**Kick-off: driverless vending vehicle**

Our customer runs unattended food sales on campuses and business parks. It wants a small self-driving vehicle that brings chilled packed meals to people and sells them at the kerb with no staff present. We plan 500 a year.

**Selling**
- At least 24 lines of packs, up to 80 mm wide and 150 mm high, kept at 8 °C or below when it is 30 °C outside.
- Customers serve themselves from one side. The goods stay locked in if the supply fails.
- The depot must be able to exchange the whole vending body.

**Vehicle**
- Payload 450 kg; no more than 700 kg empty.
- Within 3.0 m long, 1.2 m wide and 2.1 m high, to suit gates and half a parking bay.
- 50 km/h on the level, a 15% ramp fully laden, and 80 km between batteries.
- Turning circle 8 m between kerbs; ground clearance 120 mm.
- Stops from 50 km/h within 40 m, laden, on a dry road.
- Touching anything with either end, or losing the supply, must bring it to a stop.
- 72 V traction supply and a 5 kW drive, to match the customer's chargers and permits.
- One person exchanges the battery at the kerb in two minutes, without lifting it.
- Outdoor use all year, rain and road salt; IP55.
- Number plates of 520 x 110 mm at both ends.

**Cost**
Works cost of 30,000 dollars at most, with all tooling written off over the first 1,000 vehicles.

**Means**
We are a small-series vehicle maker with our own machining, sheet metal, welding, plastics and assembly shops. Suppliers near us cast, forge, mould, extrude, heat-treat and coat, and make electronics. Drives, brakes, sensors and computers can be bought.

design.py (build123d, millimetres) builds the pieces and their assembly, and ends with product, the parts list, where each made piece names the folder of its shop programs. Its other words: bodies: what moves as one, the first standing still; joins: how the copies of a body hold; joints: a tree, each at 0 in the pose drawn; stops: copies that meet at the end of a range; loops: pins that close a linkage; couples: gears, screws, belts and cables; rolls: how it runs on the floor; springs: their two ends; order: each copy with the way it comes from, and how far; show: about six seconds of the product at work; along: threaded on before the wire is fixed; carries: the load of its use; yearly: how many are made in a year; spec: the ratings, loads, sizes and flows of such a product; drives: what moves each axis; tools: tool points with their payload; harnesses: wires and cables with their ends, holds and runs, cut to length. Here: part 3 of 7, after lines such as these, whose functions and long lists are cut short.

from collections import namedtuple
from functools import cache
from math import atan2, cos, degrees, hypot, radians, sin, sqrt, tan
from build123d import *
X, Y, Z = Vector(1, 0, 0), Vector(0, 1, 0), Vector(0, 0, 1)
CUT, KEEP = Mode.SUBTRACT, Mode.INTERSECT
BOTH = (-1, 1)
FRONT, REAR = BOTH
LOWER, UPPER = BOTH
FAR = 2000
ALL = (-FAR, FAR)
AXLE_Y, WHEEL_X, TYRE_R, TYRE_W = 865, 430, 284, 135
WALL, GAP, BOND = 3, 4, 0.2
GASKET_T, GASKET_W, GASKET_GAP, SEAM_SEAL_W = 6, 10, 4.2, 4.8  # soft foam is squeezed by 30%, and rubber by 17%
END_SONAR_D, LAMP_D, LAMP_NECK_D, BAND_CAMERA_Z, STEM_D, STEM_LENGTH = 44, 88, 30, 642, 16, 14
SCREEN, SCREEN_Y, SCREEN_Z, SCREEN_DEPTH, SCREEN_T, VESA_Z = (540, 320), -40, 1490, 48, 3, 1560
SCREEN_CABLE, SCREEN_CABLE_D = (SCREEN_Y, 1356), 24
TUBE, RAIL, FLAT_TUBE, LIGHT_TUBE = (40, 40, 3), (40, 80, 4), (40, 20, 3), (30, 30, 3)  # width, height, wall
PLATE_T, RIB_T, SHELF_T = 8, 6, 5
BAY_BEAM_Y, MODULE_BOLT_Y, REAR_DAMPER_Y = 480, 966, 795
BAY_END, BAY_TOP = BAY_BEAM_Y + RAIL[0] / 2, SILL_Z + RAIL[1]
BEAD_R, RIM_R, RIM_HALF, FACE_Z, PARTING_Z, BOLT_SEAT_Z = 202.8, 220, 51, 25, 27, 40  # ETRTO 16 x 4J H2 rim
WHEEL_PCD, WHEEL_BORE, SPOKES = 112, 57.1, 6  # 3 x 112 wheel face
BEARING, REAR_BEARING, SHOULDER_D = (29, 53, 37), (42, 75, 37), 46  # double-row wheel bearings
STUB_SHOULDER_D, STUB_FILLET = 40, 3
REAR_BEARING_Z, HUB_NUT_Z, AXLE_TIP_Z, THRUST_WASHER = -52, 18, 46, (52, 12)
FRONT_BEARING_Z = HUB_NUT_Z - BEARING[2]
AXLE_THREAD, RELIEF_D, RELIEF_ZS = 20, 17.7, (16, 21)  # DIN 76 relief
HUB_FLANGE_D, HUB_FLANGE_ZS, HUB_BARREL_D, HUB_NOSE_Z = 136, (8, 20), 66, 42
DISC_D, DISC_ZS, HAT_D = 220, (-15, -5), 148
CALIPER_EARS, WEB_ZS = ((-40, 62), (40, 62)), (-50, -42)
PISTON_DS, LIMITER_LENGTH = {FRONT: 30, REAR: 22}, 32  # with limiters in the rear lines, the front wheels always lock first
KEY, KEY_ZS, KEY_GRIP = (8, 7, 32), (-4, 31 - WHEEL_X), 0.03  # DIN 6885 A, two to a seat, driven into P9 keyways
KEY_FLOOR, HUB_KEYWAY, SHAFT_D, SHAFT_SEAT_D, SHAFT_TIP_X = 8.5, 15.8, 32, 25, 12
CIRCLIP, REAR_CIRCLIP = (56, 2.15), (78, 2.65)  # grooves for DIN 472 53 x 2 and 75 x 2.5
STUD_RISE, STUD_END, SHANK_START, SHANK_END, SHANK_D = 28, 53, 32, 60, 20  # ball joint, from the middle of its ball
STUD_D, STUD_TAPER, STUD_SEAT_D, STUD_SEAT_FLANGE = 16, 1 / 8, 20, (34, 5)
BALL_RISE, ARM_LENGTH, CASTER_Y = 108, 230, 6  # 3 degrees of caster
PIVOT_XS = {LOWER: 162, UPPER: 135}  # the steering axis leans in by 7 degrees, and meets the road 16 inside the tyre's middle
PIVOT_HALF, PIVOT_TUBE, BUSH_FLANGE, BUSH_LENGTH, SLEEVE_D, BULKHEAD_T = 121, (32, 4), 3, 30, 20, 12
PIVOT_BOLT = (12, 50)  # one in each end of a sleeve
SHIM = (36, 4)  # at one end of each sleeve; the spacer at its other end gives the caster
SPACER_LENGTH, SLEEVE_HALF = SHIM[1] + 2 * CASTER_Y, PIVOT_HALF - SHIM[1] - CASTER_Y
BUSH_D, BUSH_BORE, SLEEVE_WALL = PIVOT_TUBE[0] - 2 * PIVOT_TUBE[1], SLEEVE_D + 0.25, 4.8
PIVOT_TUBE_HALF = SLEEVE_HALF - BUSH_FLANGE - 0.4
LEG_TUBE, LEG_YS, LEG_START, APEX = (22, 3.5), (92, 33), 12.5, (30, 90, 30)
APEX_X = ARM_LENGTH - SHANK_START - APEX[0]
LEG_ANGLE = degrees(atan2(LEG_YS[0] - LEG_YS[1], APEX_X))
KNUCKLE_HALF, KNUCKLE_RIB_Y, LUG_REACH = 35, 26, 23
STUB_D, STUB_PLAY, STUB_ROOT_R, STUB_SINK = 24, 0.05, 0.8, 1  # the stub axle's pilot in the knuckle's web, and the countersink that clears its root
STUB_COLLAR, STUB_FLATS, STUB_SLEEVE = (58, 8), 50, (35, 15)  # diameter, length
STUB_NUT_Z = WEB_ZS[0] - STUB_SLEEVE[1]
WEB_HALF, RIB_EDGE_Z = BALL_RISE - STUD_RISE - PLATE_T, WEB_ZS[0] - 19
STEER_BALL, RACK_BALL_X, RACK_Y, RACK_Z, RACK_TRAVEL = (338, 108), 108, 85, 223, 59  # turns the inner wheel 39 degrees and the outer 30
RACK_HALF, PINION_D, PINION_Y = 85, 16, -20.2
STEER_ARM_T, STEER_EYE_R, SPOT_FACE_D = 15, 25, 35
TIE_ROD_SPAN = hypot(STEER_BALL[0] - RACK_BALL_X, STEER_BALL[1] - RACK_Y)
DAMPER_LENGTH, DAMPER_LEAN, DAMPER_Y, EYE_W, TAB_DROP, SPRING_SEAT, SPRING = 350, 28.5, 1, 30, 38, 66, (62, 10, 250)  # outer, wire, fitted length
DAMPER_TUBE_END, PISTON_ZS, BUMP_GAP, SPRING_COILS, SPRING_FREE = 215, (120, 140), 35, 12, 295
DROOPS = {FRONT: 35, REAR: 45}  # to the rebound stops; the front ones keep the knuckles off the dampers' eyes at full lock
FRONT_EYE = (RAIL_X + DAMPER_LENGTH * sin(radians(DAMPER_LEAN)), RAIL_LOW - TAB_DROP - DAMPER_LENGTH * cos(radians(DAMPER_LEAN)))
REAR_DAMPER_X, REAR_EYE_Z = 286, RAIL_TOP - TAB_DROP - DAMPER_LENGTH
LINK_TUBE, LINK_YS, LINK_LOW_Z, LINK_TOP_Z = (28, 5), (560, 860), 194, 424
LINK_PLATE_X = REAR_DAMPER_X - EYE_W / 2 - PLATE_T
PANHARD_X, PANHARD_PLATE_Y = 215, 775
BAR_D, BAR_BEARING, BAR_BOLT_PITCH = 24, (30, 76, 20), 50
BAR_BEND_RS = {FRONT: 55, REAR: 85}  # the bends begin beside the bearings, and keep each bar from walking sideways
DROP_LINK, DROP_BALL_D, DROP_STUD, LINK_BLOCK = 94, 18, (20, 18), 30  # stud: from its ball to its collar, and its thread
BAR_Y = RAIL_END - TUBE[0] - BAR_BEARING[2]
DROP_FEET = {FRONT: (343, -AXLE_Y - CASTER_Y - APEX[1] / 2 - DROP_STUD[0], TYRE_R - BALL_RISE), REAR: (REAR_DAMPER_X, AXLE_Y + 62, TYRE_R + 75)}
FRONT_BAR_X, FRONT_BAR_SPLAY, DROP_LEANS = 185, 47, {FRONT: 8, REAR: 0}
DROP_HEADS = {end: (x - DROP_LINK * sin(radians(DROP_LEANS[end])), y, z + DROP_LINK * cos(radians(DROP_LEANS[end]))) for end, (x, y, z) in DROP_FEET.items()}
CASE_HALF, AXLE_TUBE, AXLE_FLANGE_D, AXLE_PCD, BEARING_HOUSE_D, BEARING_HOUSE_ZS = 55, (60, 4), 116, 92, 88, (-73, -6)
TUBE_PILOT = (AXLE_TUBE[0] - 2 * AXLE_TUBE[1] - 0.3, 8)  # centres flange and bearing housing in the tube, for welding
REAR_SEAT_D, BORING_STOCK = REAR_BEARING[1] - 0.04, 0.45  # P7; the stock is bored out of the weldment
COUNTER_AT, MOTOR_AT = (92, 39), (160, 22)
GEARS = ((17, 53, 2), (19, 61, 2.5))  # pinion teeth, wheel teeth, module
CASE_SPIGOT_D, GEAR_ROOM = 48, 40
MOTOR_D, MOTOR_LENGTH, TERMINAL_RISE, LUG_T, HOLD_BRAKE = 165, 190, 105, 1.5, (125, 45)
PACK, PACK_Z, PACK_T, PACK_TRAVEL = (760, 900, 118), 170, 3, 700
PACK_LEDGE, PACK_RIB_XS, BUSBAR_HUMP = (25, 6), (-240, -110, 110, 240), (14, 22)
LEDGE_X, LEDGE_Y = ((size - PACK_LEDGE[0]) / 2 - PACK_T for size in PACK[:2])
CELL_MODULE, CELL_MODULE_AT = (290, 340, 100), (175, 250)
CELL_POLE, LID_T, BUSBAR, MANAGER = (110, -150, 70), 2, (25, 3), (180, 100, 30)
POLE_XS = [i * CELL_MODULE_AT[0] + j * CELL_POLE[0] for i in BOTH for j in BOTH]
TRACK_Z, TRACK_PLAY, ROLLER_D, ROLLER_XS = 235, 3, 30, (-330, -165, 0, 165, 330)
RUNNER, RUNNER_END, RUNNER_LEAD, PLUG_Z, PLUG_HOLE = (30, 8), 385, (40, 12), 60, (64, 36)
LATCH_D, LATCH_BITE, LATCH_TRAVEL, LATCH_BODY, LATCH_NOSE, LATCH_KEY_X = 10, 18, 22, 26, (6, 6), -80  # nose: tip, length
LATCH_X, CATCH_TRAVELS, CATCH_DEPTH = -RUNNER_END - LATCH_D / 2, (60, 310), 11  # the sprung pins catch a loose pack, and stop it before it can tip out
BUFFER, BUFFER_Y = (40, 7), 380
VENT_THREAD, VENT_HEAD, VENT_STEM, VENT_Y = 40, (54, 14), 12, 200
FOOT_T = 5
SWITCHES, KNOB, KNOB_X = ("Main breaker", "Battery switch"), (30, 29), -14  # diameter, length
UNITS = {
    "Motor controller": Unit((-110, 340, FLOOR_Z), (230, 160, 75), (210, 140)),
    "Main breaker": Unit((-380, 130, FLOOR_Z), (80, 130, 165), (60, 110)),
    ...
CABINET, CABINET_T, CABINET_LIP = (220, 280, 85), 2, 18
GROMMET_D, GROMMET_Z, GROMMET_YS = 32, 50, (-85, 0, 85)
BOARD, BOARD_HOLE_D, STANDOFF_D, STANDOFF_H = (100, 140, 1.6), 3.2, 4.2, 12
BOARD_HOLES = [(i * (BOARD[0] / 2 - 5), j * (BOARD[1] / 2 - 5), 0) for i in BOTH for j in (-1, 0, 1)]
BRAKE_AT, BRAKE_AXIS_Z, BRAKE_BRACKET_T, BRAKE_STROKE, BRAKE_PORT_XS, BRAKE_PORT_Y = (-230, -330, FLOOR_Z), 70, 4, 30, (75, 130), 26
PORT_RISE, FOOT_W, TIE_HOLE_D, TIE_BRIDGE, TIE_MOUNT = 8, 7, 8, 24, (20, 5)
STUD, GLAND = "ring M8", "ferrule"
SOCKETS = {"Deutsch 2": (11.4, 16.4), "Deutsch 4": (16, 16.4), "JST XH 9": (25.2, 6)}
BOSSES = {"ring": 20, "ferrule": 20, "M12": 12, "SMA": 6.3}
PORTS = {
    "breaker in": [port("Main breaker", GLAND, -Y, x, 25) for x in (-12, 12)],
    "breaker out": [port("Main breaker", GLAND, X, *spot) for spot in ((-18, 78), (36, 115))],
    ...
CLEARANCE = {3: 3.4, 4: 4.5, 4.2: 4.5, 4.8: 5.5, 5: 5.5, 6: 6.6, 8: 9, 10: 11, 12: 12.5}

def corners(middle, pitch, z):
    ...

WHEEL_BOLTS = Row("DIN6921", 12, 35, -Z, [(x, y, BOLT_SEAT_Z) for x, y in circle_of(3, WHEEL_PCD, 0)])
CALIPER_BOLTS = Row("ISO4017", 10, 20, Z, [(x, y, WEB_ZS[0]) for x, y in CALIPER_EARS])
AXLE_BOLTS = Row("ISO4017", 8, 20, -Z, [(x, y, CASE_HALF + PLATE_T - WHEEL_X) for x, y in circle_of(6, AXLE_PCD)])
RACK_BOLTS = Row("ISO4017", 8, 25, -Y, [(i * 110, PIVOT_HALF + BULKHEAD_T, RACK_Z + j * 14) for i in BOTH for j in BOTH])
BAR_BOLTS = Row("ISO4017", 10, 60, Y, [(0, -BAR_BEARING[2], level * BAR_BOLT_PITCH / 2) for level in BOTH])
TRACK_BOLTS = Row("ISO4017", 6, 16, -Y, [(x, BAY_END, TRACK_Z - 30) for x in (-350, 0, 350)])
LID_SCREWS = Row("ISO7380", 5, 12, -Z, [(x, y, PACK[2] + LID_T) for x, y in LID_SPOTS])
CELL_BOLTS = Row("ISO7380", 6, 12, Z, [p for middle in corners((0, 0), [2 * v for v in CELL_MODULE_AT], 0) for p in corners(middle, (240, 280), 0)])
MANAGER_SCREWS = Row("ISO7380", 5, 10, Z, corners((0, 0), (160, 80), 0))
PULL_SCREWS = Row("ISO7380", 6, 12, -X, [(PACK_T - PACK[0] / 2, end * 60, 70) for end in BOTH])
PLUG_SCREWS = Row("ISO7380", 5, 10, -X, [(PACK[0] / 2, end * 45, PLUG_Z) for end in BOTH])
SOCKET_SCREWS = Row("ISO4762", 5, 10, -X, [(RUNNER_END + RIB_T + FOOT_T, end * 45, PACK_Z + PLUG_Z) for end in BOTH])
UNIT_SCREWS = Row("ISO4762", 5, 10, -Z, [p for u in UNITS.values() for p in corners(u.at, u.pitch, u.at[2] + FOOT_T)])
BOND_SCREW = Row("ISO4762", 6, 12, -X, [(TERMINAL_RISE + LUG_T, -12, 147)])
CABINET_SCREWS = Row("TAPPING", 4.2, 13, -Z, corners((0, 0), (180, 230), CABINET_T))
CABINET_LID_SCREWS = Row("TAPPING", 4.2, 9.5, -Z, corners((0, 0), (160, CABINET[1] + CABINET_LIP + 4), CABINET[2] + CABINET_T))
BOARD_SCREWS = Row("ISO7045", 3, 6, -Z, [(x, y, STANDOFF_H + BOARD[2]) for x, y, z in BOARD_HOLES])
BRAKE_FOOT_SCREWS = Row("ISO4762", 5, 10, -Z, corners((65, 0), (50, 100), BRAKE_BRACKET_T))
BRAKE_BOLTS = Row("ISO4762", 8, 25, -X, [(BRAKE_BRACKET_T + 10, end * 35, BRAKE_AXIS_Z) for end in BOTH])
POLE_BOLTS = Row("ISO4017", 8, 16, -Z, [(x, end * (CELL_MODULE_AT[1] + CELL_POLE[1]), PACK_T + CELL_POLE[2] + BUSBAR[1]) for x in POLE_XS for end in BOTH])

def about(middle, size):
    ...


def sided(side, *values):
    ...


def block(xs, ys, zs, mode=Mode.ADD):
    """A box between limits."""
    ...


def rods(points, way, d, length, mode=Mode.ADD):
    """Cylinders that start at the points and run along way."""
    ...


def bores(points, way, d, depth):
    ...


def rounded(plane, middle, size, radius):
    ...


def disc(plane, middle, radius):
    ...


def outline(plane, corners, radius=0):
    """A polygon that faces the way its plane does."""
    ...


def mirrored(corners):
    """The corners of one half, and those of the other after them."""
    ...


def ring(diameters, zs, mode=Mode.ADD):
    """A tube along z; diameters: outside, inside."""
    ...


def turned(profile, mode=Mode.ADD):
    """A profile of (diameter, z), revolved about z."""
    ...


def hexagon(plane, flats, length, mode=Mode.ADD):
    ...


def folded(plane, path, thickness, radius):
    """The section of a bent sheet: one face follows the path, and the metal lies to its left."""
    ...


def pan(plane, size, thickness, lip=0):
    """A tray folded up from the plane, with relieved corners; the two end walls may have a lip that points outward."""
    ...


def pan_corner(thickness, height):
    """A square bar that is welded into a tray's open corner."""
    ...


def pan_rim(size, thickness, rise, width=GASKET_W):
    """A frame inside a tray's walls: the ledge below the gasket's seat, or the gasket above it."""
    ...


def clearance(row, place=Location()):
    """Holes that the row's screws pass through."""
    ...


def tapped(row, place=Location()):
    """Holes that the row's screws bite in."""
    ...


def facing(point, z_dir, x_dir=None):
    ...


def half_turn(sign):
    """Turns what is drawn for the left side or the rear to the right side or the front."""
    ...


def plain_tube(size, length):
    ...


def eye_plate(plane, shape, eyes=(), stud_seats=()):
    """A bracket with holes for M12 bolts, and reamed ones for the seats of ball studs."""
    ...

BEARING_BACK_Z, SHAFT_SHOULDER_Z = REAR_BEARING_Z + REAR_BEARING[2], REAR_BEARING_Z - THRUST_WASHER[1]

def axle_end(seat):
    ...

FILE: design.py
def make_thrust_washer():
    """Carries the hub nut's 55 kN from the shaft's shoulder to the bearing's inner ring, at about 400 MPa."""
    with BuildPart() as washer:
        ring((THRUST_WASHER[0], SHAFT_SEAT_D + 0.3), (SHAFT_SHOULDER_Z, REAR_BEARING_Z))
    return washer.part


def flange_nut(d, flange, height):
    with BuildPart() as part:
        add(nut(d, 0.8 * height, 0.2 * height))
        ring((flange, d), (0, 0.2 * d))
    return part.part


def make_hub_nut():
    return flange_nut(AXLE_THREAD, 37, 24)


def inner_end(z):
    """The stub axle's inner end is its outer one, turned round."""
    return STUB_NUT_Z + HUB_NUT_Z - z


def stub_axle(stock=0):
    """A kerb's 480 N m give 200 MPa in the seat, and 330 in its fillet."""
    seat, shoulder, pilot = BEARING[0] + 2 * stock, FRONT_BEARING_Z + stock, STUB_D - STUB_PLAY
    face, back = WEB_ZS[1], WEB_ZS[1] + STUB_COLLAR[1]
    tail = [(d, inner_end(z)) for d, z in reversed(axle_end(pilot))]
    collar = [(pilot, face), (STUB_COLLAR[0] - 1, face), (STUB_COLLAR[0], face + 0.5), (STUB_COLLAR[0], back), (STUB_SHOULDER_D, back + 6)]
    with BuildPart() as stub:
        turned([*tail, *collar, (STUB_SHOULDER_D, shoulder), (seat, shoulder), *axle_end(seat)])
        fillet(stub.edges().sort_by_distance((0, seat / 2, shoulder))[0], STUB_FILLET - stock)
        fillet(stub.edges().sort_by_distance((0, pilot / 2, face))[0], STUB_ROOT_R)
    return stub.part


def stub_flat(side):
    """What falls away beside one of the collar's spanner flats."""
    with BuildSketch(Plane.XY.offset(WEB_ZS[1])) as waste:
        with Locations((0, side * (STUB_FLATS + STUB_COLLAR[0]) / 2)):
            Rectangle(2 * STUB_COLLAR[0], STUB_COLLAR[0])
    return waste.sketch


def make_stub_axle():
    """Bolted into the finished knuckle: a lock nut, tightened to 400 N m, draws its collar against the web over both ribs.

    Collar face, pilot and threads are free of paint; the joint is waxed once it is tight.
    """
    with BuildPart() as stub:
        add(stub_axle())
        for side in BOTH:
            extrude(stub_flat(side), 2 * STUB_COLLAR[1], mode=CUT)
    return stub.part


def make_stub_sleeve():
    """Lengthens the grip of the stub axle's nut, and lifts it clear of the knuckle's ribs and their welds."""
    with BuildPart() as sleeve:
        ring((STUB_SLEEVE[0], STUB_D + 0.3), (STUB_NUT_Z, WEB_ZS[0]))
        chamfer(sleeve.edges().filter_by(GeomType.CIRCLE), 0.3)
    return sleeve.part


def key_outline(z, grip=KEY_GRIP):
    with BuildSketch(Plane((KEY_FLOOR, 0, z), x_dir=Z, z_dir=X)) as slot:
        SlotOverall(KEY[2] - grip, KEY[0] - grip)
    return slot.sketch


def make_half_shaft():
    tip, neck = SHAFT_TIP_X - WHEEL_X, CASE_HALF - 4 - WHEEL_X
    with BuildPart() as shaft:
        turned([(0, tip), (SHAFT_SEAT_D - 2, tip), (SHAFT_SEAT_D, tip + 1), (SHAFT_SEAT_D, neck), (SHAFT_D, neck + 3), (SHAFT_D, SHAFT_SHOULDER_Z), (SHAFT_SEAT_D, SHAFT_SHOULDER_Z), *axle_end(SHAFT_SEAT_D)])
        for side in BOTH:
            for z in KEY_ZS:
                extrude(half_turn(side) * key_outline(z), KEY[1], mode=CUT)
    return shaft.part


def make_key():
    with BuildPart() as key:
        extrude(key_outline(0, grip=0), KEY[1])
    return key.part


def bearing_race(size, z, outer):
    bore, d, width = size
    with BuildPart() as race:
        ring((d, (bore + d) / 2 + 0.2) if outer else ((bore + d) / 2, bore), (z, z + width))
    return race.part


def make_front_bearing_inner():
    with BuildPart() as race:
        add(bearing_race(BEARING, FRONT_BEARING_Z, outer=False))
        fillet(race.edges().sort_by_distance((0, BEARING[0] / 2, FRONT_BEARING_Z))[0], STUB_FILLET + 0.3)
    return race.part


def make_front_bearing_outer():
    return bearing_race(BEARING, FRONT_BEARING_Z, outer=True)


def make_rear_bearing_inner():
    with BuildPart() as race:
        add(bearing_race(REAR_BEARING, REAR_BEARING_Z, outer=False))
        chamfer(race.edges().filter_by(GeomType.CIRCLE).group_by(SortBy.RADIUS)[0], 2.5)
    return race.part


def make_rear_bearing_outer():
    return bearing_race(REAR_BEARING, REAR_BEARING_Z, outer=True)


def circlip(groove, width):
    # The lugs are left out
    with BuildPart() as clip:
        ring((groove[0], groove[0] - 2 * width), (0, groove[1] - 0.15))
        block((0, FAR), about(0, 8), ALL, CUT)
    return clip.part


def make_circlip():
    return circlip(CIRCLIP, 4.5)


def make_rear_circlip():
    return circlip(REAR_CIRCLIP, 6.5)


def make_brake_disc():
    hat = [(HAT_D, DISC_ZS[1]), (HAT_D, FACE_Z - 2), (HAT_D - 4, FACE_Z), (WHEEL_BORE, FACE_Z), (WHEEL_BORE, HUB_FLANGE_ZS[1]), (HAT_D - 9, HUB_FLANGE_ZS[1])]
    with BuildPart() as rotor:
        turned([(HAT_D - 9, DISC_ZS[0]), (DISC_D, DISC_ZS[0]), (DISC_D, DISC_ZS[1]), *hat])
        clearance(WHEEL_BOLTS)
    return rotor.part

def brake_caliper(piston_d):
    with BuildPart() as caliper:
        extrude(outline(Plane.XY.offset(WEB_ZS[1]), mirrored([(46, 79), (52, 104), (28, 130)]), 9), 54)
        fillet(caliper.faces().sort_by(Axis.Z)[-1].edges(), 5)
        rods([(side * 19, 100, 0) for side in BOTH], Z, piston_d, 17)
        for x, y in CALIPER_EARS:
            extrude(rounded(Plane.XY.offset(WEB_ZS[1]), (x * 0.95, y + 8), (24, 40), 11), 16)
        rods([(0, 0, DISC_ZS[0] - 0.5)], Z, DISC_D + 4, DISC_ZS[1] - DISC_ZS[0] + 1, CUT)
        tapped(CALIPER_BOLTS)
    return caliper.part


def make_caliper():
    return brake_caliper(PISTON_DS[FRONT])


def make_rear_caliper():
    return brake_caliper(PISTON_DS[REAR])


# ======== Front suspension and steering
def make_knuckle():
    """The web, with x upward; it is turned over for the left side. The lower ball joint's nut stands in its notch."""
    with BuildPart() as knuckle:
        block(about(0, 2 * WEB_HALF), about(0, 2 * KNUCKLE_HALF), WEB_ZS)
        extrude(rounded(Plane.XY.offset(WEB_ZS[0]), (0, 45), (106, 66), 12), PLATE_T)
        extrude(rounded(Plane.XY.offset(WEB_ZS[0]), (-WEB_HALF, -CASTER_Y), (70, 30), 6), PLATE_T, mode=CUT)
        bores([(0, 0, 0)], -Z, STUB_D, -WEB_ZS[0])
        chamfer(knuckle.edges(Select.LAST).filter_by(GeomType.CIRCLE), STUB_SINK)
        clearance(CALIPER_BOLTS)
    return knuckle.part


def make_knuckle_lug():
    """About its ball stud."""
    half = [(12, -18), (KNUCKLE_HALF - 3, -4), (KNUCKLE_HALF - 3, LUG_REACH)]
    shape = [(x + CASTER_Y * (y > half[0][1]), y) for x, y in mirrored(half)]
    return eye_plate(Plane.XY, shape, stud_seats=[(0, 0)])


def make_knuckle_rib():
    foot, deep = PIVOT_XS[LOWER] + ARM_LENGTH - LUG_REACH - WHEEL_X, RIB_EDGE_Z
    with BuildPart() as rib:
        extrude(outline(Plane.XZ, [(-WEB_HALF, WEB_ZS[0]), (WEB_HALF, WEB_ZS[0]), (WEB_HALF, deep), (-30, deep), (-WEB_HALF, foot)]), RIB_T / 2, both=True)
    return rib.part


def steering_arm_blank():
    """Its throat clears the spring seat at full lock."""
    y, z, rib = STEER_BALL[1], STEER_BALL[0] - WHEEL_X, KNUCKLE_RIB_Y + RIB_T / 2
    root, throat = [(rib, RIB_EDGE_Z), (rib, WEB_ZS[0]), (76, WEB_ZS[0])], (y - 27, z + 7)
    eye = [(y + STEER_EYE_R, z + 13), (y + STEER_EYE_R, z - STEER_EYE_R), (y - 9, z - STEER_EYE_R)]
    with BuildPart() as arm:
        with BuildSketch(Plane.YZ) as shape:
            Polygon(throat, *reversed(root + eye), align=None)
            fillet([shape.vertices().sort_by_distance(corner)[0] for corner in (*eye, throat)], STEER_EYE_R - 5)
        extrude(amount=STEER_ARM_T / 2, both=True)
    return arm.part


def make_steering_arm():
    """Welded to the knuckle's web and to its rib; its eye is spot-faced for the stud's seat and nut."""
    y, z = STEER_BALL[1], STEER_BALL[0] - WHEEL_X
    with BuildPart() as arm:
        add(steering_arm_blank())
        for side in BOTH:
            bores([(side * PLATE_T / 2, y, z)], side * X, SPOT_FACE_D, STEER_ARM_T)
        bores([(-PLATE_T / 2, y, z)], X, STUD_SEAT_D, PLATE_T)
    return arm.part


def stud_taper(start, end):
    """Rows of a profile on the 1:8 cone, between distances from the ball."""
    return [(STUD_D - (z - STUD_RISE + STUD_SEAT_FLANGE[1]) * STUD_TAPER, z) for z in (start, end)]


def make_stud_seat():
    """Pressed into a plate; the nut draws the stud's cone into it, and its flange against the plate."""
    (flange, thickness), body, end = STUD_SEAT_FLANGE, STUD_SEAT_D + 0.03, STUD_RISE + PLATE_T - 0.2
    with BuildPart() as seat:
        turned([(flange, STUD_RISE - thickness), (flange, STUD_RISE), (body, STUD_RISE), (body, end - 0.5), (body - 1, end), *stud_taper(end, STUD_RISE - thickness)])
    return seat.part


def taper_boss(ball):
    """The same seat, where a bought unit has it in its own metal."""
    (wide, start), (narrow, end) = stud_taper(STUD_RISE - STUD_SEAT_FLANGE[1], STUD_RISE + PLATE_T)
    with Locations(ball * Pos(Z=(start + end) / 2)):
        Cylinder(15, end - start)
        Cone(wide / 2, narrow / 2, end - start, mode=CUT)


def make_pivot_tube():
    with BuildPart() as tube:
        ring((PIVOT_TUBE[0], BUSH_D), about(0, 2 * PIVOT_TUBE_HALF))
    return tube.part


def make_pivot_bush():
    outer = BUSH_D + 0.1
    with BuildPart() as bush:
        turned([(BUSH_BORE, BUSH_LENGTH), (outer - 2, BUSH_LENGTH), (outer, BUSH_LENGTH - 2), (outer, 0), (PIVOT_TUBE[0], 0), (PIVOT_TUBE[0], -BUSH_FLANGE), (BUSH_BORE, -BUSH_FLANGE)])
    return bush.part


def make_pivot_sleeve():
    with BuildPart() as sleeve:
        ring((SLEEVE_D, SLEEVE_D - 2 * SLEEVE_WALL), about(0, 2 * SLEEVE_HALF))
        for end in BOTH:
            bores([(0, 0, end * SLEEVE_HALF)], -end * Z, PIVOT_BOLT[0], PIVOT_BOLT[1] - BULKHEAD_T)
    return sleeve.part


def make_pivot_shim():
    with BuildPart() as shim:
        ring((SHIM[0], CLEARANCE[12]), (0, SHIM[1]))
    return shim.part


def make_pivot_spacer():
    with BuildPart() as spacer:
        ring((SHIM[0], CLEARANCE[12]), (0, SPACER_LENGTH))
        chamfer(spacer.edges().filter_by(GeomType.CIRCLE).group_by(SortBy.RADIUS)[-1], 1)
    return spacer.part


def make_wishbone_leg():
    """Lies along z, from the pivot's axis to the apex block."""
    toward_wheel = Vector(0, sin(radians(LEG_ANGLE)), cos(radians(LEG_ANGLE)))
    with BuildPart() as leg:
        ring((LEG_TUBE[0], LEG_TUBE[0] - 2 * LEG_TUBE[1]), (0, ARM_LENGTH))
        split(bisect_by=Plane(toward_wheel * LEG_START, z_dir=toward_wheel), keep=Keep.TOP)
        split(bisect_by=Plane(toward_wheel * APEX_X, z_dir=toward_wheel), keep=Keep.BOTTOM)
        bores([X.cross(toward_wheel) * 30], toward_wheel.cross(X), PIVOT_TUBE[0], 60)
    return leg.part


def drop_stud_hole(mouth, way):
    """A blind M12 thread, and its core hole."""
    bores([mouth], way, 12, DROP_STUD[1] + 2)
    bores([mouth], way, 10.3, DROP_STUD[1] + 10)


def make_apex_block():
    with BuildPart() as apex:
        block((0, APEX[0]), about(0, APEX[1]), about(0, APEX[2]))
        bores([(0, 0, 0)], X, SHANK_D, FAR)
        drop_stud_hole((DROP_FEET[FRONT][0] - PIVOT_XS[LOWER] - APEX_X, -APEX[1] / 2, 0), Y)
    return apex.part


def make_wishbone_tab():
    """It leans as the damper does."""
    foot, heel = TYRE_R - BALL_RISE + APEX[2] / 2 - FRONT_EYE[1], PIVOT_XS[LOWER] + APEX_X - FRONT_EYE[0]
    return eye_plate(Plane.XZ, [(heel - 2, foot), (heel + 22, foot), (13, 8), (3, 16), (-10, 13), (-16, 0)], [(0, 0)])


def link_tube(span):
    """Tapped at both ends for the ball joints, whose centres are span apart."""
    with BuildPart() as link:
        ring((LINK_TUBE[0], LINK_TUBE[0] - 2 * LINK_TUBE[1]), (SHANK_START, span - SHANK_START))
        bores([(0, 0, 0)], Z, SHANK_D, SHANK_END + 4)
        bores([(0, 0, span)], -Z, SHANK_D, SHANK_END + 4)
    return link.part


def make_tie_rod():
    return link_tube(TIE_ROD_SPAN)


def make_trailing_link():
    return link_tube(LINK_YS[1] - LINK_YS[0])


def make_panhard_rod():
    return link_tube(2 * PANHARD_X)


def make_ball_socket():
    with BuildPart() as socket:
        turned([(0, -16), (28, -16), (36, -12), (36, 5), (32, 7), (0, 7)])
        rods([(14, 0, 0)], X, SHANK_D, SHANK_END - 14)
        hexagon(Plane.YZ.offset(SHANK_START - 10), FLATS[SHANK_D], 10)
        Sphere(12.05, mode=CUT)
    return socket.part


def make_left_hand_socket():
    return make_ball_socket()


def make_ball_stud():
    cone = stud_taper(STUD_RISE - STUD_SEAT_FLANGE[1], STUD_RISE + PLATE_T - 2)
    with BuildPart() as stud:
        Sphere(12)
        turned([(0, 0), (14, 0), (14, 14), *cone, (12, cone[1][1]), (12, STUD_END - 1), (10, STUD_END), (0, STUD_END)])
    return stud.part


def make_ball_nut():
    return flange_nut(12, 26, 14)


def drop_stud_way(end):
    """From the upper ball of the left drop link into the bar's end."""
    splay = radians(FRONT_BAR_SPLAY) if end == FRONT else 0
    return Vector(-sin(splay), end * cos(splay))


def bar_corners(end):
    """The corners of an anti-roll bar's centre line, from its left end, about the middle of its bearings."""
    x, y, z = DROP_HEADS[end]
    tip = Vector(x, y - end * BAR_Y) + drop_stud_way(end) * DROP_STUD[0]
    knee = [(FRONT_BAR_X, tip.Y - (tip.X - FRONT_BAR_X) / tan(radians(FRONT_BAR_SPLAY))), (FRONT_BAR_X, 0)]
    return mirrored([(tip.X, tip.Y), *(knee if end == FRONT else [(x, 0)])])


def anti_roll_bar(end):
    with BuildPart() as bar:
        with BuildLine() as centre:
            FilletPolyline(*bar_corners(end), radius=BAR_BEND_RS[end])
        path = centre.wire()
        sweep(disc(Plane(path @ 0, x_dir=Z, z_dir=path % 0), (0, 0), BAR_D / 2), path)
        for t, inward in ((0, 1), (1, -1)):
            drop_stud_hole(path @ t, (path % t) * inward)
    return bar.part


def make_front_roll_bar():
    return anti_roll_bar(FRONT)


def make_rear_roll_bar():
    return anti_roll_bar(REAR)


def make_bar_bearing():
    """One half."""
    width, height, depth = BAR_BEARING
    with BuildPart() as half:
        extrude(rounded(Plane.XZ, (0, 0), (width, height), 4), depth)
        bores([(-FAR, 0, 0)], X, BAR_D + 0.2, 2 * FAR)
        clearance(BAR_BOLTS)
    return half.part


def make_drop_link():
    """One half, about its ball; x runs along the link."""
    with BuildPart() as half:
        turned([(0, -12), (20, -12), (26, -8), (26, 2), (24, 3), (0, 3)])
        rods([(10, 0, 0)], X, 12, DROP_LINK / 2 - 10)
        Sphere(DROP_BALL_D / 2 + 0.05, mode=CUT)
    return half.part


def make_drop_link_head():
    return make_drop_link()


def make_drop_link_stud():
    rise, length = DROP_STUD
    with BuildPart() as stud:
        Sphere(DROP_BALL_D / 2)
        turned([(0, 0), (11, 0), (12, rise), (12, rise + length - 1), (10, rise + length), (0, rise + length)])
        hexagon(Plane.XY.offset(rise), FLATS[12], -6)
    return stud.part


def damper_eye(z):
    rods([(0, -7, z)], Y, 32, 14)
    with Locations((0, 0, z)):
        Sphere(12.05, rotation=(90, 0, 0), mode=CUT)


def damper_body(droop):
    seat = [(36, SPRING_SEAT - 8), (SPRING[0], SPRING_SEAT - 5), (SPRING[0], SPRING_SEAT), (40, SPRING_SEAT), (40, SPRING_SEAT + 6), (36, SPRING_SEAT + 8)]
    bore = [(12.1, DAMPER_TUBE_END), (12.1, PISTON_ZS[1] + droop), (30, PISTON_ZS[1] + droop), (30, PISTON_ZS[0] - BUMP_GAP - 5), (0, PISTON_ZS[0] - BUMP_GAP - 5)]
    with BuildPart() as body:
        turned([(0, 13), (13, 13), (13, 26), (36, 42), *seat, (36, DAMPER_TUBE_END), *bore])
        damper_eye(0)
    return body.part


def make_damper_body():
    return damper_body(DROOPS[FRONT])


def make_rear_damper_body():
    return damper_body(DROOPS[REAR])


def make_damper_rod():
    top = SPRING_SEAT + SPRING[2]
    piston = [(0, PISTON_ZS[0]), (29.9, PISTON_ZS[0]), (29.9, PISTON_ZS[1]), (12, PISTON_ZS[1])]
    # The rubber bump stop is drawn fully squeezed
    bump_stop = [(12, DAMPER_TUBE_END + BUMP_GAP), (26, DAMPER_TUBE_END + BUMP_GAP), (40, top - 6)]
    with BuildPart() as rod:
        turned([*piston, *bump_stop, (40, top + 8), (13, top + 10), (13, DAMPER_LENGTH - 13), (0, DAMPER_LENGTH - 13)])
        damper_eye(DAMPER_LENGTH)
    return rod.part


def make_spring_seat():
    with BuildPart() as seat:
        ring((SPRING[0], 40), (0, 8))
    return seat.part


def make_damper_ball():
    with BuildPart() as ball:
        Sphere(12)
        rods([(0, 0, -EYE_W / 2)], Z, 16, EYE_W)
        bores([(0, 0, -EYE_W / 2)], Z, 12.1, EYE_W)
    return ball.part


def make_road_spring():
    with BuildPart() as spring:
        ring((SPRING[0], SPRING[0] - 2 * SPRING[1]), (0, SPRING[2]))
    return spring.part


def make_rack_housing():
    """About the middle of the rack; the pinion stands upright in front of it, and the motor drives its worm wheel."""
    with BuildPart() as housing:
        rods([(-RACK_HALF - RACK_TRAVEL - 6, 0, 0)], X, 46, 2 * (RACK_HALF + RACK_TRAVEL + 6))
        for side in BOTH:
            block(sided(side, 98, 122), (0, PIVOT_HALF - RACK_Y), about(0, 48))
        rods([(0, PINION_Y, -62)], Z, 92, 36)
        rods([(0, PINION_Y, -30)], Z, 36, 52)
        rods([(44, -180, -40)], Y, 76, 125)
        rods([(44, -60, -40)], Y, 30, 70)
        extrude(rounded(Plane.XY.offset(-70), (-28, -125), (76, 100), 8), 66)
        bores([(-RACK_HALF - RACK_TRAVEL, 0, 0)], X, 24.1, 2 * (RACK_HALF + RACK_TRAVEL))
        block(about(0, 2 * RACK_TRAVEL + 62), (-0.1, 10.1), (0, 40), CUT)
        bores([(0, PINION_Y, -58)], Z, PINION_D + 0.1, 76)
        bores([(0, PINION_Y, -12)], Z, PINION_D + 4, 24)  # the pinion's chamber opens on to the rack
        bores([(0, PINION_Y, -48.1)], Z, 74, 16.2)
        tapped(RACK_BOLTS, Pos(0, -RACK_Y, -RACK_Z))
        ports("Rack housing")
    return housing.part


def make_rack_bar():
    top = TYRE_R + PLATE_T / 2 - RACK_Z
    with BuildPart() as bar:
        rods([(-RACK_HALF, 0, 0)], X, 24, 2 * RACK_HALF)
        block(about(0, 60), (0, 10), (0, top))
        extrude(rounded(Plane.XY.offset(top), (0, 0), (2 * RACK_BALL_X + 36, 36), 12), -PLATE_T)
        for side in BOTH:
            taper_boss(facing((side * RACK_BALL_X, 0, top + STUD_RISE), -Z))
    return bar.part


def make_steering_pinion():
    with BuildPart() as pinion:
        rods([(0, 0, -57)], Z, PINION_D, 74)
        rods([(0, 0, -48)], Z, 72, 16)
    return pinion.part


# ======== Drive axle
def make_axle_tube():
    with BuildPart() as tube:
        ring((AXLE_TUBE[0], AXLE_TUBE[0] - 2 * AXLE_TUBE[1]), (CASE_HALF + PLATE_T - WHEEL_X, BEARING_HOUSE_ZS[0]))
    return tube.part


def axle_flange(stock=0):
    (pilot, length), face, back = TUBE_PILOT, CASE_HALF - WHEEL_X, CASE_HALF + PLATE_T - WHEEL_X
    spigot = [(pilot, back), (pilot, back + length - 0.5), (pilot - 1, back + length), (CASE_SPIGOT_D - 2 * stock, back + length)]
    with BuildPart() as flange:
        turned([(CASE_SPIGOT_D - 2 * stock, face), (AXLE_FLANGE_D, face), (AXLE_FLANGE_D, back), *spigot])
    return flange.part


def make_axle_flange():
    with BuildPart() as flange:
        add(axle_flange())
        clearance(AXLE_BOLTS)
    return flange.part


def bearing_housing(stock=0):
    (back, mouth), seat, room = BEARING_HOUSE_ZS, REAR_SEAT_D - 2 * stock, REAR_BEARING[1] - 9
    pilot, end = TUBE_PILOT[0], back - TUBE_PILOT[1]
    bore = [(REAR_BEARING[1] + 2, mouth), (seat, mouth - 1 - stock), (seat, REAR_BEARING_Z), (room, REAR_BEARING_Z), (room, SHAFT_SHOULDER_Z - 1), (SHOULDER_D, SHAFT_SHOULDER_Z - 1), (SHOULDER_D, end)]
    with BuildPart() as housing:
        turned([(pilot - 1, end), (pilot, end + 0.5), (pilot, back), (BEARING_HOUSE_D, back), (BEARING_HOUSE_D, mouth - 1), (BEARING_HOUSE_D - 2, mouth), *bore])
        bores([(0, 0, BEARING_BACK_Z)], Z, *REAR_CIRCLIP)
    return housing.part


def make_bearing_housing():
    """Its seat is bored after welding, in line with the flange's bore."""
    return bearing_housing()


def make_caliper_plate():
    with BuildPart() as plate:
        extrude(outline(Plane.XY.offset(WEB_ZS[0]), mirrored([(26, -56), (56, -24), (56, 78)]), 12), PLATE_T)
        bores([(0, 0, 0)], -Z, BEARING_HOUSE_D + 0.3, FAR)
        clearance(CALIPER_BOLTS)
    return plate.part


def axle_plate(lower_edge, seats):
    """About the axle; a pair takes the damper and the drop link's block."""
    back, top = DROP_FEET[REAR][1] - DROP_STUD[0] - AXLE_Y, DROP_FEET[REAR][2] + LINK_BLOCK / 2 - TYRE_R
    shape = [(-94, 6), (-94, -40), (-24, lower_edge), (16, lower_edge), (back, -20), (back, top), (back - LINK_BLOCK, top), (-22, 42), (-42, 6)]
    with BuildPart() as plate:
        add(eye_plate(Plane.YZ, shape, [(REAR_DAMPER_Y - AXLE_Y, REAR_EYE_Z - TYRE_R)], seats))
        bores([(0, 0, 0)], X, AXLE_TUBE[0] + 0.3, PLATE_T)
    return plate.part


def make_axle_plate():
    return axle_plate(-112, [(LINK_YS[1] - AXLE_Y, LINK_LOW_Z - TYRE_R)])


def make_outer_axle_plate():
    """Short, so that a socket reaches the lower link's nut."""
    return axle_plate(-52, [])


def make_link_block():
    with BuildPart() as cube:
        Box(EYE_W, LINK_BLOCK, LINK_BLOCK)
        bores([(0, -FAR, 0)], Y, 12, 2 * FAR)
    return cube.part


def make_panhard_lug():
    return eye_plate(Plane.XZ, [(-LINK_PLATE_X, -34), (-LINK_PLATE_X, 6), (-20 - PANHARD_X, 20), (20 - PANHARD_X, 20), (20 - PANHARD_X, -18)], stud_seats=[(-PANHARD_X, 0)])


def gear_diameters():
    """Motor pinion, first wheel, second pinion, crown wheel."""
    return [teeth * module for *pair, module in GEARS for teeth in pair]


def make_gear_case():
    pinion, wheel, second, crown = gear_diameters()
    rooms = (((0, 0), crown + 12), (COUNTER_AT, wheel + 12), (MOTOR_AT, pinion + 40))
    with BuildPart() as case:
        for at, d in rooms:
            rods([(-CASE_HALF, *at)], X, d + 14, 2 * CASE_HALF)
            rods([(-6, *at)], X, d + 26, 12)
        rods([(-CASE_HALF, *MOTOR_AT)], X, MOTOR_D, 14)
        rods([(-CASE_HALF - 5, 0, 0)], X, CASE_SPIGOT_D - 0.05, 2 * CASE_HALF + 10)
        lug = (LINK_YS[1] - AXLE_Y, LINK_TOP_Z - TYRE_R)
        extrude(outline(Plane.YZ, [(-50, 70), (lug[0] - 18, lug[1] + 20), (lug[0] + 18, lug[1] + 20), (55, 70)], 8), PLATE_T / 2, both=True)
        rods([(28, *COUNTER_AT)], Z, 12, 90)  # breather
        for at, d in rooms:
            bores([(-GEAR_ROOM, *at)], X, d, 2 * GEAR_ROOM)
        bores([(-FAR, 0, 0)], X, SHAFT_D + 0.1, 2 * FAR)  # lip seals
        bores([(-50, 0, 0)], X, 50.1, 100)
        bores([(-50, *COUNTER_AT), (-CASE_HALF, *MOTOR_AT)], X, 20.1, 100)
        taper_boss(facing((PLATE_T / 2 + STUD_RISE, *lug), -X))
        for side in BOTH:
            tapped(AXLE_BOLTS, Pos(side * WHEEL_X, 0) * Rot(0, side * 90, 0))
    return case.part


def make_differential():
    """The crown wheel on the differential's cage."""
    # Teeth are drawn as their pitch cylinders
    with BuildPart() as cage:
        rods([(0, 0, -49.9)], Z, 50, 99.8)
        rods([(0, 0, -32)], Z, 96, 64)
        rods([(0, 0, 4)], Z, gear_diameters()[3] - 0.4, 28)
        bores([(0, 0, -26)], Z, 76, 52)
        bores([(0, 0, -50)], Z, 38.1, 100)
        rods([(-40, 0, 0)], X, 14, 80)
        Cylinder(18, 2 * SHAFT_TIP_X - 0.1)
        for side in BOTH:
            with Locations(Plane((side * 28, 0, 0), z_dir=side * X)):
                Cone(11, 21, 14)
    return cage.part


def make_side_gear():
    with BuildPart() as gear:
        turned([(SHAFT_SEAT_D, SHAFT_TIP_X), (42, SHAFT_TIP_X), (68, 22), (68, 25.9), (38, 25.9), (38, 48), (SHAFT_SEAT_D, 48)])
        block(about(0, 2 * HUB_KEYWAY), about(0, KEY[0]), ALL, CUT)
    return gear.part


def make_countershaft():
    pinion, wheel, second, crown = gear_diameters()
    with BuildPart() as shaft:
        rods([(0, 0, -49.9)], Z, 20, 99.8)
        rods([(0, 0, -38)], Z, wheel - 3, 22)
        rods([(0, 0, 2)], Z, second - 0.4, 32)
    return shaft.part


def make_motor_stator():
    """Stands on the gear case, along z."""
    with BuildPart() as stator:
        rods([(0, 0, 0)], Z, MOTOR_D, MOTOR_LENGTH)
        with Locations((0, 0, MOTOR_LENGTH / 2)), PolarLocations(MOTOR_D / 2, 24):
            Box(14, 11, MOTOR_LENGTH - 36, mode=CUT)
        extrude(rounded(Plane.YZ.offset(60), (0, 110), (64, 120), 8), TERMINAL_RISE - 60)
        bores([(0, 0, 24.9)], Z, 91, MOTOR_LENGTH - 49.8)
        bores([(0, 0, 0)], Z, 20.1, MOTOR_LENGTH)
        tapped(BOND_SCREW)
    return stator.part


def make_motor_rotor():
    with BuildPart() as rotor:
        rods([(0, 0, -98)], Z, 20, MOTOR_LENGTH + 130)
        rods([(0, 0, 25)], Z, 90, MOTOR_LENGTH - 50)
        rods([(0, 0, -40)], Z, gear_diameters()[0] + 2.6, 24)
        rods([(0, 0, MOTOR_LENGTH + 8)], Z, 96, 8)  # brake disc
    return rotor.part


def make_holding_brake():
    with BuildPart() as brake:
        rods([(0, 0, MOTOR_LENGTH)], Z, *HOLD_BRAKE)
        chamfer(brake.edges().sort_by(Axis.Z)[-1], 4)
        bores([(0, 0, MOTOR_LENGTH + 7.7)], Z, 100, 8.6)
        bores([(0, 0, MOTOR_LENGTH)], Z, 24, 36)
    return brake.part


# ======== Battery
def make_pack_tray():
    with BuildPart() as tray:
        pan(Plane.XY, PACK, PACK_T)
        extrude(rounded(Plane.YZ, (0, PLUG_Z), PLUG_HOLE, 6), FAR, mode=CUT)
        bores([(0, end * VENT_Y, PLUG_Z) for end in BOTH], X, VENT_THREAD + 0.5, FAR)
        for row in (CELL_BOLTS, MANAGER_SCREWS, PULL_SCREWS, PLUG_SCREWS):
            clearance(row)
    return tray.part


def make_pack_corner():
    return pan_corner(PACK_T, PACK[2] - GASKET_GAP - PACK_LEDGE[1])


def pack_ledge(xs, ys):
    top = PACK[2] - GASKET_GAP
    with BuildPart() as ledge:
        block(xs, ys, (top - PACK_LEDGE[1], top))
        tapped(LID_SCREWS)
    return ledge.part


def make_pack_ledge():
    return pack_ledge(about(LEDGE_X, PACK_LEDGE[0]), about(0, 2 * LEDGE_Y + PACK_LEDGE[0]))


def make_pack_end_ledge():
    return pack_ledge(about(0, 2 * LEDGE_X - PACK_LEDGE[0]), about(LEDGE_Y, PACK_LEDGE[0]))


def make_pack_rib():
    return plain_tube(FLAT_TUBE, PACK[1])


def make_pack_gasket():
    with BuildPart() as gasket:
        add(pan_rim(PACK, PACK_T, GASKET_T, PACK_LEDGE[0]))
        clearance(LID_SCREWS)
    return gasket.part


def make_pack_lid():
    with BuildPart() as lid:
        extrude(rounded(Plane.XY.offset(PACK[2]), (0, 0), PACK[:2], 6), LID_T)
        clearance(LID_SCREWS)
    return lid.part


def make_pack_runner():
    """It leads in with a taper; its notches let the pack in, but not out."""
    (width, thickness), nose = RUNNER, RUNNER_END - 1
    with BuildPart() as runner:
        extrude(outline(Plane.XY, [(-RUNNER_END, 0), (nose, 0), (nose, width - RUNNER_LEAD[1]), (nose - RUNNER_LEAD[0], width), (-RUNNER_END, width)]), thickness / 2, both=True)
        for travel in CATCH_TRAVELS:
            notch = [(0, 0), (0, CATCH_DEPTH), (-LATCH_D, CATCH_DEPTH), (-LATCH_D - 2 * CATCH_DEPTH, 0)]
            extrude(outline(Plane.XY, [(travel - RUNNER_END + x, width - depth) for x, depth in notch]), thickness, both=True, mode=CUT)
    return runner.part


def make_pack_buffer():
    with BuildPart() as pad:
        rods([(0, 0, 0)], Z, *BUFFER)
    return pad.part


def make_pack_vent():
    """Its membrane breathes; a failing cell's gas lifts its cap, and leaves on the side away from the customers."""
    d, height = VENT_HEAD
    with BuildPart() as vent:
        turned([(0, 0), (VENT_THREAD - 7, 0), (VENT_THREAD - 7, -VENT_STEM), (VENT_THREAD, -VENT_STEM), (VENT_THREAD, 0), (d, 0), (d, height - 2), (d - 4, height), (0, height)])
        with Locations((0, 0, height / 2)), PolarLocations(d / 2, 8):
            Box(10, 12, height / 3, mode=CUT)
    return vent.part


def make_pack_handle():
    with BuildPart() as handle:
        extrude(folded(Plane.XY.offset(PULL_SCREWS.heads[0][2]), [(x - PACK[0] / 2, y) for y, x in mirrored([(66, 0), (66, -40)])], 12, 8), 8, both=True)
        tapped(PULL_SCREWS)
    return handle.part


def make_cell_module():
    width, length, height = CELL_MODULE
    with BuildPart() as module:
        block(about(0, width), about(0, length), (0, height))
        block(ALL, (-FAR, CELL_POLE[1] + 20), (CELL_POLE[2], FAR), CUT)
        with Locations((0, 0, height)), GridLocations(width / 6, 0, 5, 1):
            Box(2, length, 6, mode=CUT)
        bores([(side * CELL_POLE[0], *CELL_POLE[1:]) for side in BOTH], -Z, POLE_BOLTS.d, POLE_BOLTS.length)
        tapped(CELL_BOLTS, Pos(-CELL_MODULE_AT[0], -CELL_MODULE_AT[1], -PACK_T))
    return module.part


def make_busbar():
    """Its hump gives when the modules move."""
    half, rise = BUSBAR_HUMP
    with BuildPart() as bar:
        extrude(folded(Plane.XZ, mirrored([(POLE_XS[1] - BUSBAR[0] / 2, 0), (-half - rise, 0), (-half, rise)]), BUSBAR[1], 2 * BUSBAR[1]), BUSBAR[0] / 2, both=True)
        bores([(x, 0, 0) for x in POLE_XS[1:3]], Z, CLEARANCE[POLE_BOLTS.d], FAR)
    return bar.part


def make_pack_fuse():
    half = CELL_MODULE_AT[1] + CELL_POLE[1]
    with BuildPart() as fuse:
        extrude(rounded(Plane.XY, (0, 0), (BUSBAR[0], 2 * half + BUSBAR[0]), 5), BUSBAR[1])
        rods([(0, -40, 0)], Y, 38, 80)
        bores([(0, end * half, 0) for end in BOTH], Z, CLEARANCE[POLE_BOLTS.d], FAR)
    return fuse.part


def make_battery_manager():
    with BuildPart() as unit:
        extrude(rounded(Plane.XY, (0, 0), MANAGER[:2], 6), MANAGER[2])
        tapped(MANAGER_SCREWS, Pos(Z=-PACK_T))
        ports("Battery manager")
    return unit.part


def make_pack_plug():
    wall = Plane.YZ.offset(PACK[0] / 2 - PACK_T)
    with BuildPart() as plug:
        extrude(rounded(wall, (0, PLUG_Z), (110, 50), 6), -10)
        extrude(rounded(wall, (0, PLUG_Z), [s - 2 for s in PLUG_HOLE], 6), 34)
        chamfer(plug.faces().sort_by(Axis.X)[-1].edges(), 3)
        tapped(PLUG_SCREWS)
    return plug.part


def make_pack_socket():
    wall, middle = Plane.YZ.offset(RUNNER_END + RIB_T), (0, PACK_Z + PLUG_Z)
    with BuildPart() as socket:
        extrude(rounded(wall, middle, (110, 50), 6), FOOT_T)
        extrude(rounded(wall, middle, (76, 50), 4), 40)
        extrude(rounded(wall, middle, [s - 1.6 for s in PLUG_HOLE], 6), 21, mode=CUT)
        clearance(SOCKET_SCREWS)
    return socket.part

def make_roller_track():
    back, guide, top = BAY_END - RIB_T, PACK[1] / 2 + RUNNER[0] + TRACK_PLAY, TRACK_Z + RUNNER[1] + TRACK_PLAY
    with BuildPart() as track:
        extrude(outline(Plane.YZ, [(back, TRACK_Z - 42), (back, top + 4), (guide - 20, top + 4), (guide - 20, top), (guide, top), (guide, TRACK_Z - 42)]), RUNNER_END - 10, both=True)
        rods([(x, guide, TRACK_Z - ROLLER_D / 2) for x in ROLLER_XS], -Y, ROLLER_D, 26)
        tapped(TRACK_BOLTS)
    return track.part


def make_latch_body():
    """Its key faces the kerb, under the sill. A quarter turn draws the bolt and holds it back, so both hands are free for the pack."""
    mouth = (LATCH_KEY_X, 0, LATCH_BODY / 2)
    with BuildPart() as body:
        extrude(rounded(Plane.XY, (0, 0), (48, 30), 4), LATCH_BODY)
        rods([mouth], X, 22, -LATCH_KEY_X)
        with Locations(mouth):
            Box(40, 8, 1.5, mode=CUT)
        rods([(0, 0, 0)], -Z, STEM_D, STEM_LENGTH)
        bores([(0, 0, -STEM_LENGTH)], Z, LATCH_D + 0.1, STEM_LENGTH)
        bores([(0, 0, -2)], Z, LATCH_D + 3.1, LATCH_TRAVEL + 4)
    return body.part


def make_latch_pin():
    """Its tapered nose draws the pack in by the last 2 mm."""
    tip = PACK[1] / 2 + RUNNER[0] - LATCH_BITE - BAY_END
    with BuildPart() as pin:
        turned([(0, tip), (LATCH_NOSE[0], tip), (LATCH_D, tip + LATCH_NOSE[1]), (LATCH_D, -2), (LATCH_D + 3, -2), (LATCH_D + 3, 2), (0, 2)])
    return pin.part


# ======== Electrical units
def ports(name):
    """The studs, glands and sockets of a unit."""
    for on, by, at, out in (p for group in PORTS.values() for p in (group if isinstance(group, list) else [group]) if p.on == name):
        mouth = Plane(at, x_dir=pin_row(out), z_dir=out)
        if by in SOCKETS:
            extrude(rounded(mouth, (0, 0), [s + 4 for s in SOCKETS[by]], 2), -PORT_RISE)
            extrude(rounded(mouth, (0, 0), SOCKETS[by], 0.5), -PORT_RISE, mode=CUT)
            rods([mouth.from_local_coords((side * 2.25, 0, -1)) for side in BOTH], -out, 1.6, PORT_RISE)
        else:
            rods([at], -out, BOSSES[by.split()[0]], PORT_RISE)
        if by == STUD:
            rods([at], out, 8, 12)


def pin_row(out):
    return X if abs(out.X) < 0.5 else Y


def housed(name, fins=0):
    """A bought unit in its case, on a foot with four holes."""
    at, (width, length, height), pitch = UNITS[name]
    with BuildPart() as unit:
        extrude(rounded(Plane.XY, (0, 0), (width, length), 4), FOOT_T)
        extrude(rounded(Plane.XY, (0, 0), (pitch[0] - 2 * FOOT_W, length), 4), height)
        if fins:
            with Locations((0, 17, height)), GridLocations((pitch[0] - 30) / fins, 0, fins, 1):
                Box(8, length - 34, 36, mode=CUT)
        bores(corners((0, 0), pitch, 0), Z, CLEARANCE[UNIT_SCREWS.d], FOOT_T)
        ports(name)
    return unit.part


def make_motor_controller():
    return housed("Motor controller", fins=14)


def switch_unit(name):
    """Its knob hangs through the floor, where a hand reaches it from the kerb, under the sill."""
    with BuildPart() as unit:
        add(housed(name))
        rods([(KNOB_X, 0, 0)], -Z, KNOB[0], SHELF_T + 8)
        block(about(KNOB_X, KNOB[0] - 4), about(0, 8), (-KNOB[1], 0))
    return unit.part


def make_main_breaker():
    return switch_unit("Main breaker")


def make_battery_switch():
    return switch_unit("Battery switch")


def make_contactor():
    return housed("Contactor")


def make_converter_12_v():
    return housed("Converter 12 V", fins=12)


def make_converter_24_v():
    return housed("Converter 24 V", fins=12)


def make_fuse_box():
    return housed("Fuse box")


def make_standby_battery():
    return housed("Standby battery")


def make_computer():
    return housed("Computer", fins=22)


def make_router():
    return housed("Router")


def make_text_panel():
    return housed("Text panel")


def make_cabinet():
    with BuildPart() as cabinet:
        pan(Plane.XY, CABINET, CABINET_T, CABINET_LIP)
        bores([(0, y, GROMMET_Z) for y in GROMMET_YS], -X, GROMMET_D, FAR)
        bores(BOARD_HOLES, Z, STANDOFF_D, CABINET_T)
        clearance(CABINET_SCREWS)
        tapped(CABINET_LID_SCREWS)
    return cabinet.part


def make_cabinet_corner():
    return pan_corner(CABINET_T, CABINET[2] - GASKET_GAP - CABINET_T)


def make_cabinet_ledge():
    return pan_rim(CABINET, CABINET_T, -CABINET_T)


def make_cabinet_gasket():
    return pan_rim(CABINET, CABINET_T, GASKET_T)


def make_cabinet_lid():
    with BuildPart() as lid:
        extrude(rounded(Plane.XY.offset(CABINET[2]), (0, 0), (CABINET[0], CABINET[1] + 2 * CABINET_LIP), 4), CABINET_T)
        clearance(CABINET_LID_SCREWS)
    return lid.part


def grommet(hole, sheet, lip):
    # The membrane that closes round the cable is left out
    rim, bore = hole + 2 * lip, hole - 2 * lip
    with BuildPart() as rubber:
        turned([(bore, -lip), (rim, -lip), (rim, 0), (hole, 0), (hole, sheet), (hole + lip, sheet), (hole, sheet + lip), (bore, sheet + lip)])
    return rubber.part


def make_grommet():
    return grommet(GROMMET_D, CABINET_T, 3)


def make_wall_grommet():
    return make_grommet()


def make_floor_grommet():
    return grommet(GROMMET_D, SHELF_T, 3)


def make_stud_boot():
    """Grips the insulator of a stud, and covers its nut and its lug; the cable leaves along x."""
    with BuildPart() as boot:
        rods([(0, 0, -PORT_RISE)], Z, 26, 24)
        block((0, 22), about(0, 24), (-PORT_RISE, 16))
        fillet(boot.faces().sort_by(Axis.Z)[-1].edges(), 1.5)
        bores([(0, 0, -PORT_RISE)], Z, BOSSES["ring"] - 0.4, 22)
        block((0, FAR), about(0, 19), (-4, 14), CUT)
    return boot.part


def make_roof_grommet():
    return grommet(STEM_D, WALL, 1.5)


def make_cable_bush():
    length, body = SCREEN_T + WALL + RIB_T + 2, SCREEN_CABLE_D + 0.6
    with BuildPart() as bush:
        turned([(18, -length), (body - 2, -length), (body, 2 - length), (body, 0), (30, 0), (30, 2), (18, 2)])
    return bush.part


def make_tie_mount():
    side, height = TIE_MOUNT
    with BuildPart() as mount:
        block(about(0, side), about(0, side), (0, 1.5))
        block(about(0, 12), about(0, 6), (0, height))
        block(about(0, 7), ALL, (1.5, height - 1.2), CUT)
    return mount.part


def make_standoff():
    with BuildPart() as standoff:
        ring((STANDOFF_D, BOARD_SCREWS.d), (0, STANDOFF_H))
    return standoff.part


def bare_board():
    with BuildPart() as board:
        block(about(0, BOARD[0]), about(0, BOARD[1]), (0, BOARD[2]))
        bores(BOARD_HOLES, Z, BOARD_HOLE_D, BOARD[2])
    return board.part


def make_chassis_board():
    return bare_board()


def make_vending_board():
    return bare_board()


def make_brake_bracket():
    with BuildPart() as bracket:
        extrude(folded(Plane.XZ, [(0, BRAKE_AXIS_Z + 45), (0, 0), (105, 0)], BRAKE_BRACKET_T, 5), 62, both=True)
        bores([(0, 0, BRAKE_AXIS_Z)], X, 32, BRAKE_BRACKET_T)
        clearance(BRAKE_FOOT_SCREWS)
        clearance(BRAKE_BOLTS)
    return bracket.part


def make_brake_pusher():
    with BuildPart() as pusher:
        extrude(rounded(Plane.YZ, (0, BRAKE_AXIS_Z), (92, 60), 14), -16)
        rods([(0, 0, BRAKE_AXIS_Z)], -X, 50, 150)
        rods([(-40, 0, BRAKE_AXIS_Z + 58)], -X, 62, 110)
        extrude(rounded(Plane.YZ.offset(-150), (0, BRAKE_AXIS_Z + 29), (68, 126), 30), -30)
        extrude(rounded(Plane.YZ.offset(-40), (0, BRAKE_AXIS_Z - 38), (64, 34), 14), -100)  # capacitors
        bores([(0, 0, BRAKE_AXIS_Z)], -X, 18.1, 110)
        tapped(BRAKE_BOLTS)
        ports("Brake pusher")
    return pusher.part


def make_brake_rod():
    with BuildPart() as rod:
        rods([(-110, 0, BRAKE_AXIS_Z)], X, 18, 130)
        rods([(0, 0, BRAKE_AXIS_Z)], X, 8, 34)
    return rod.part
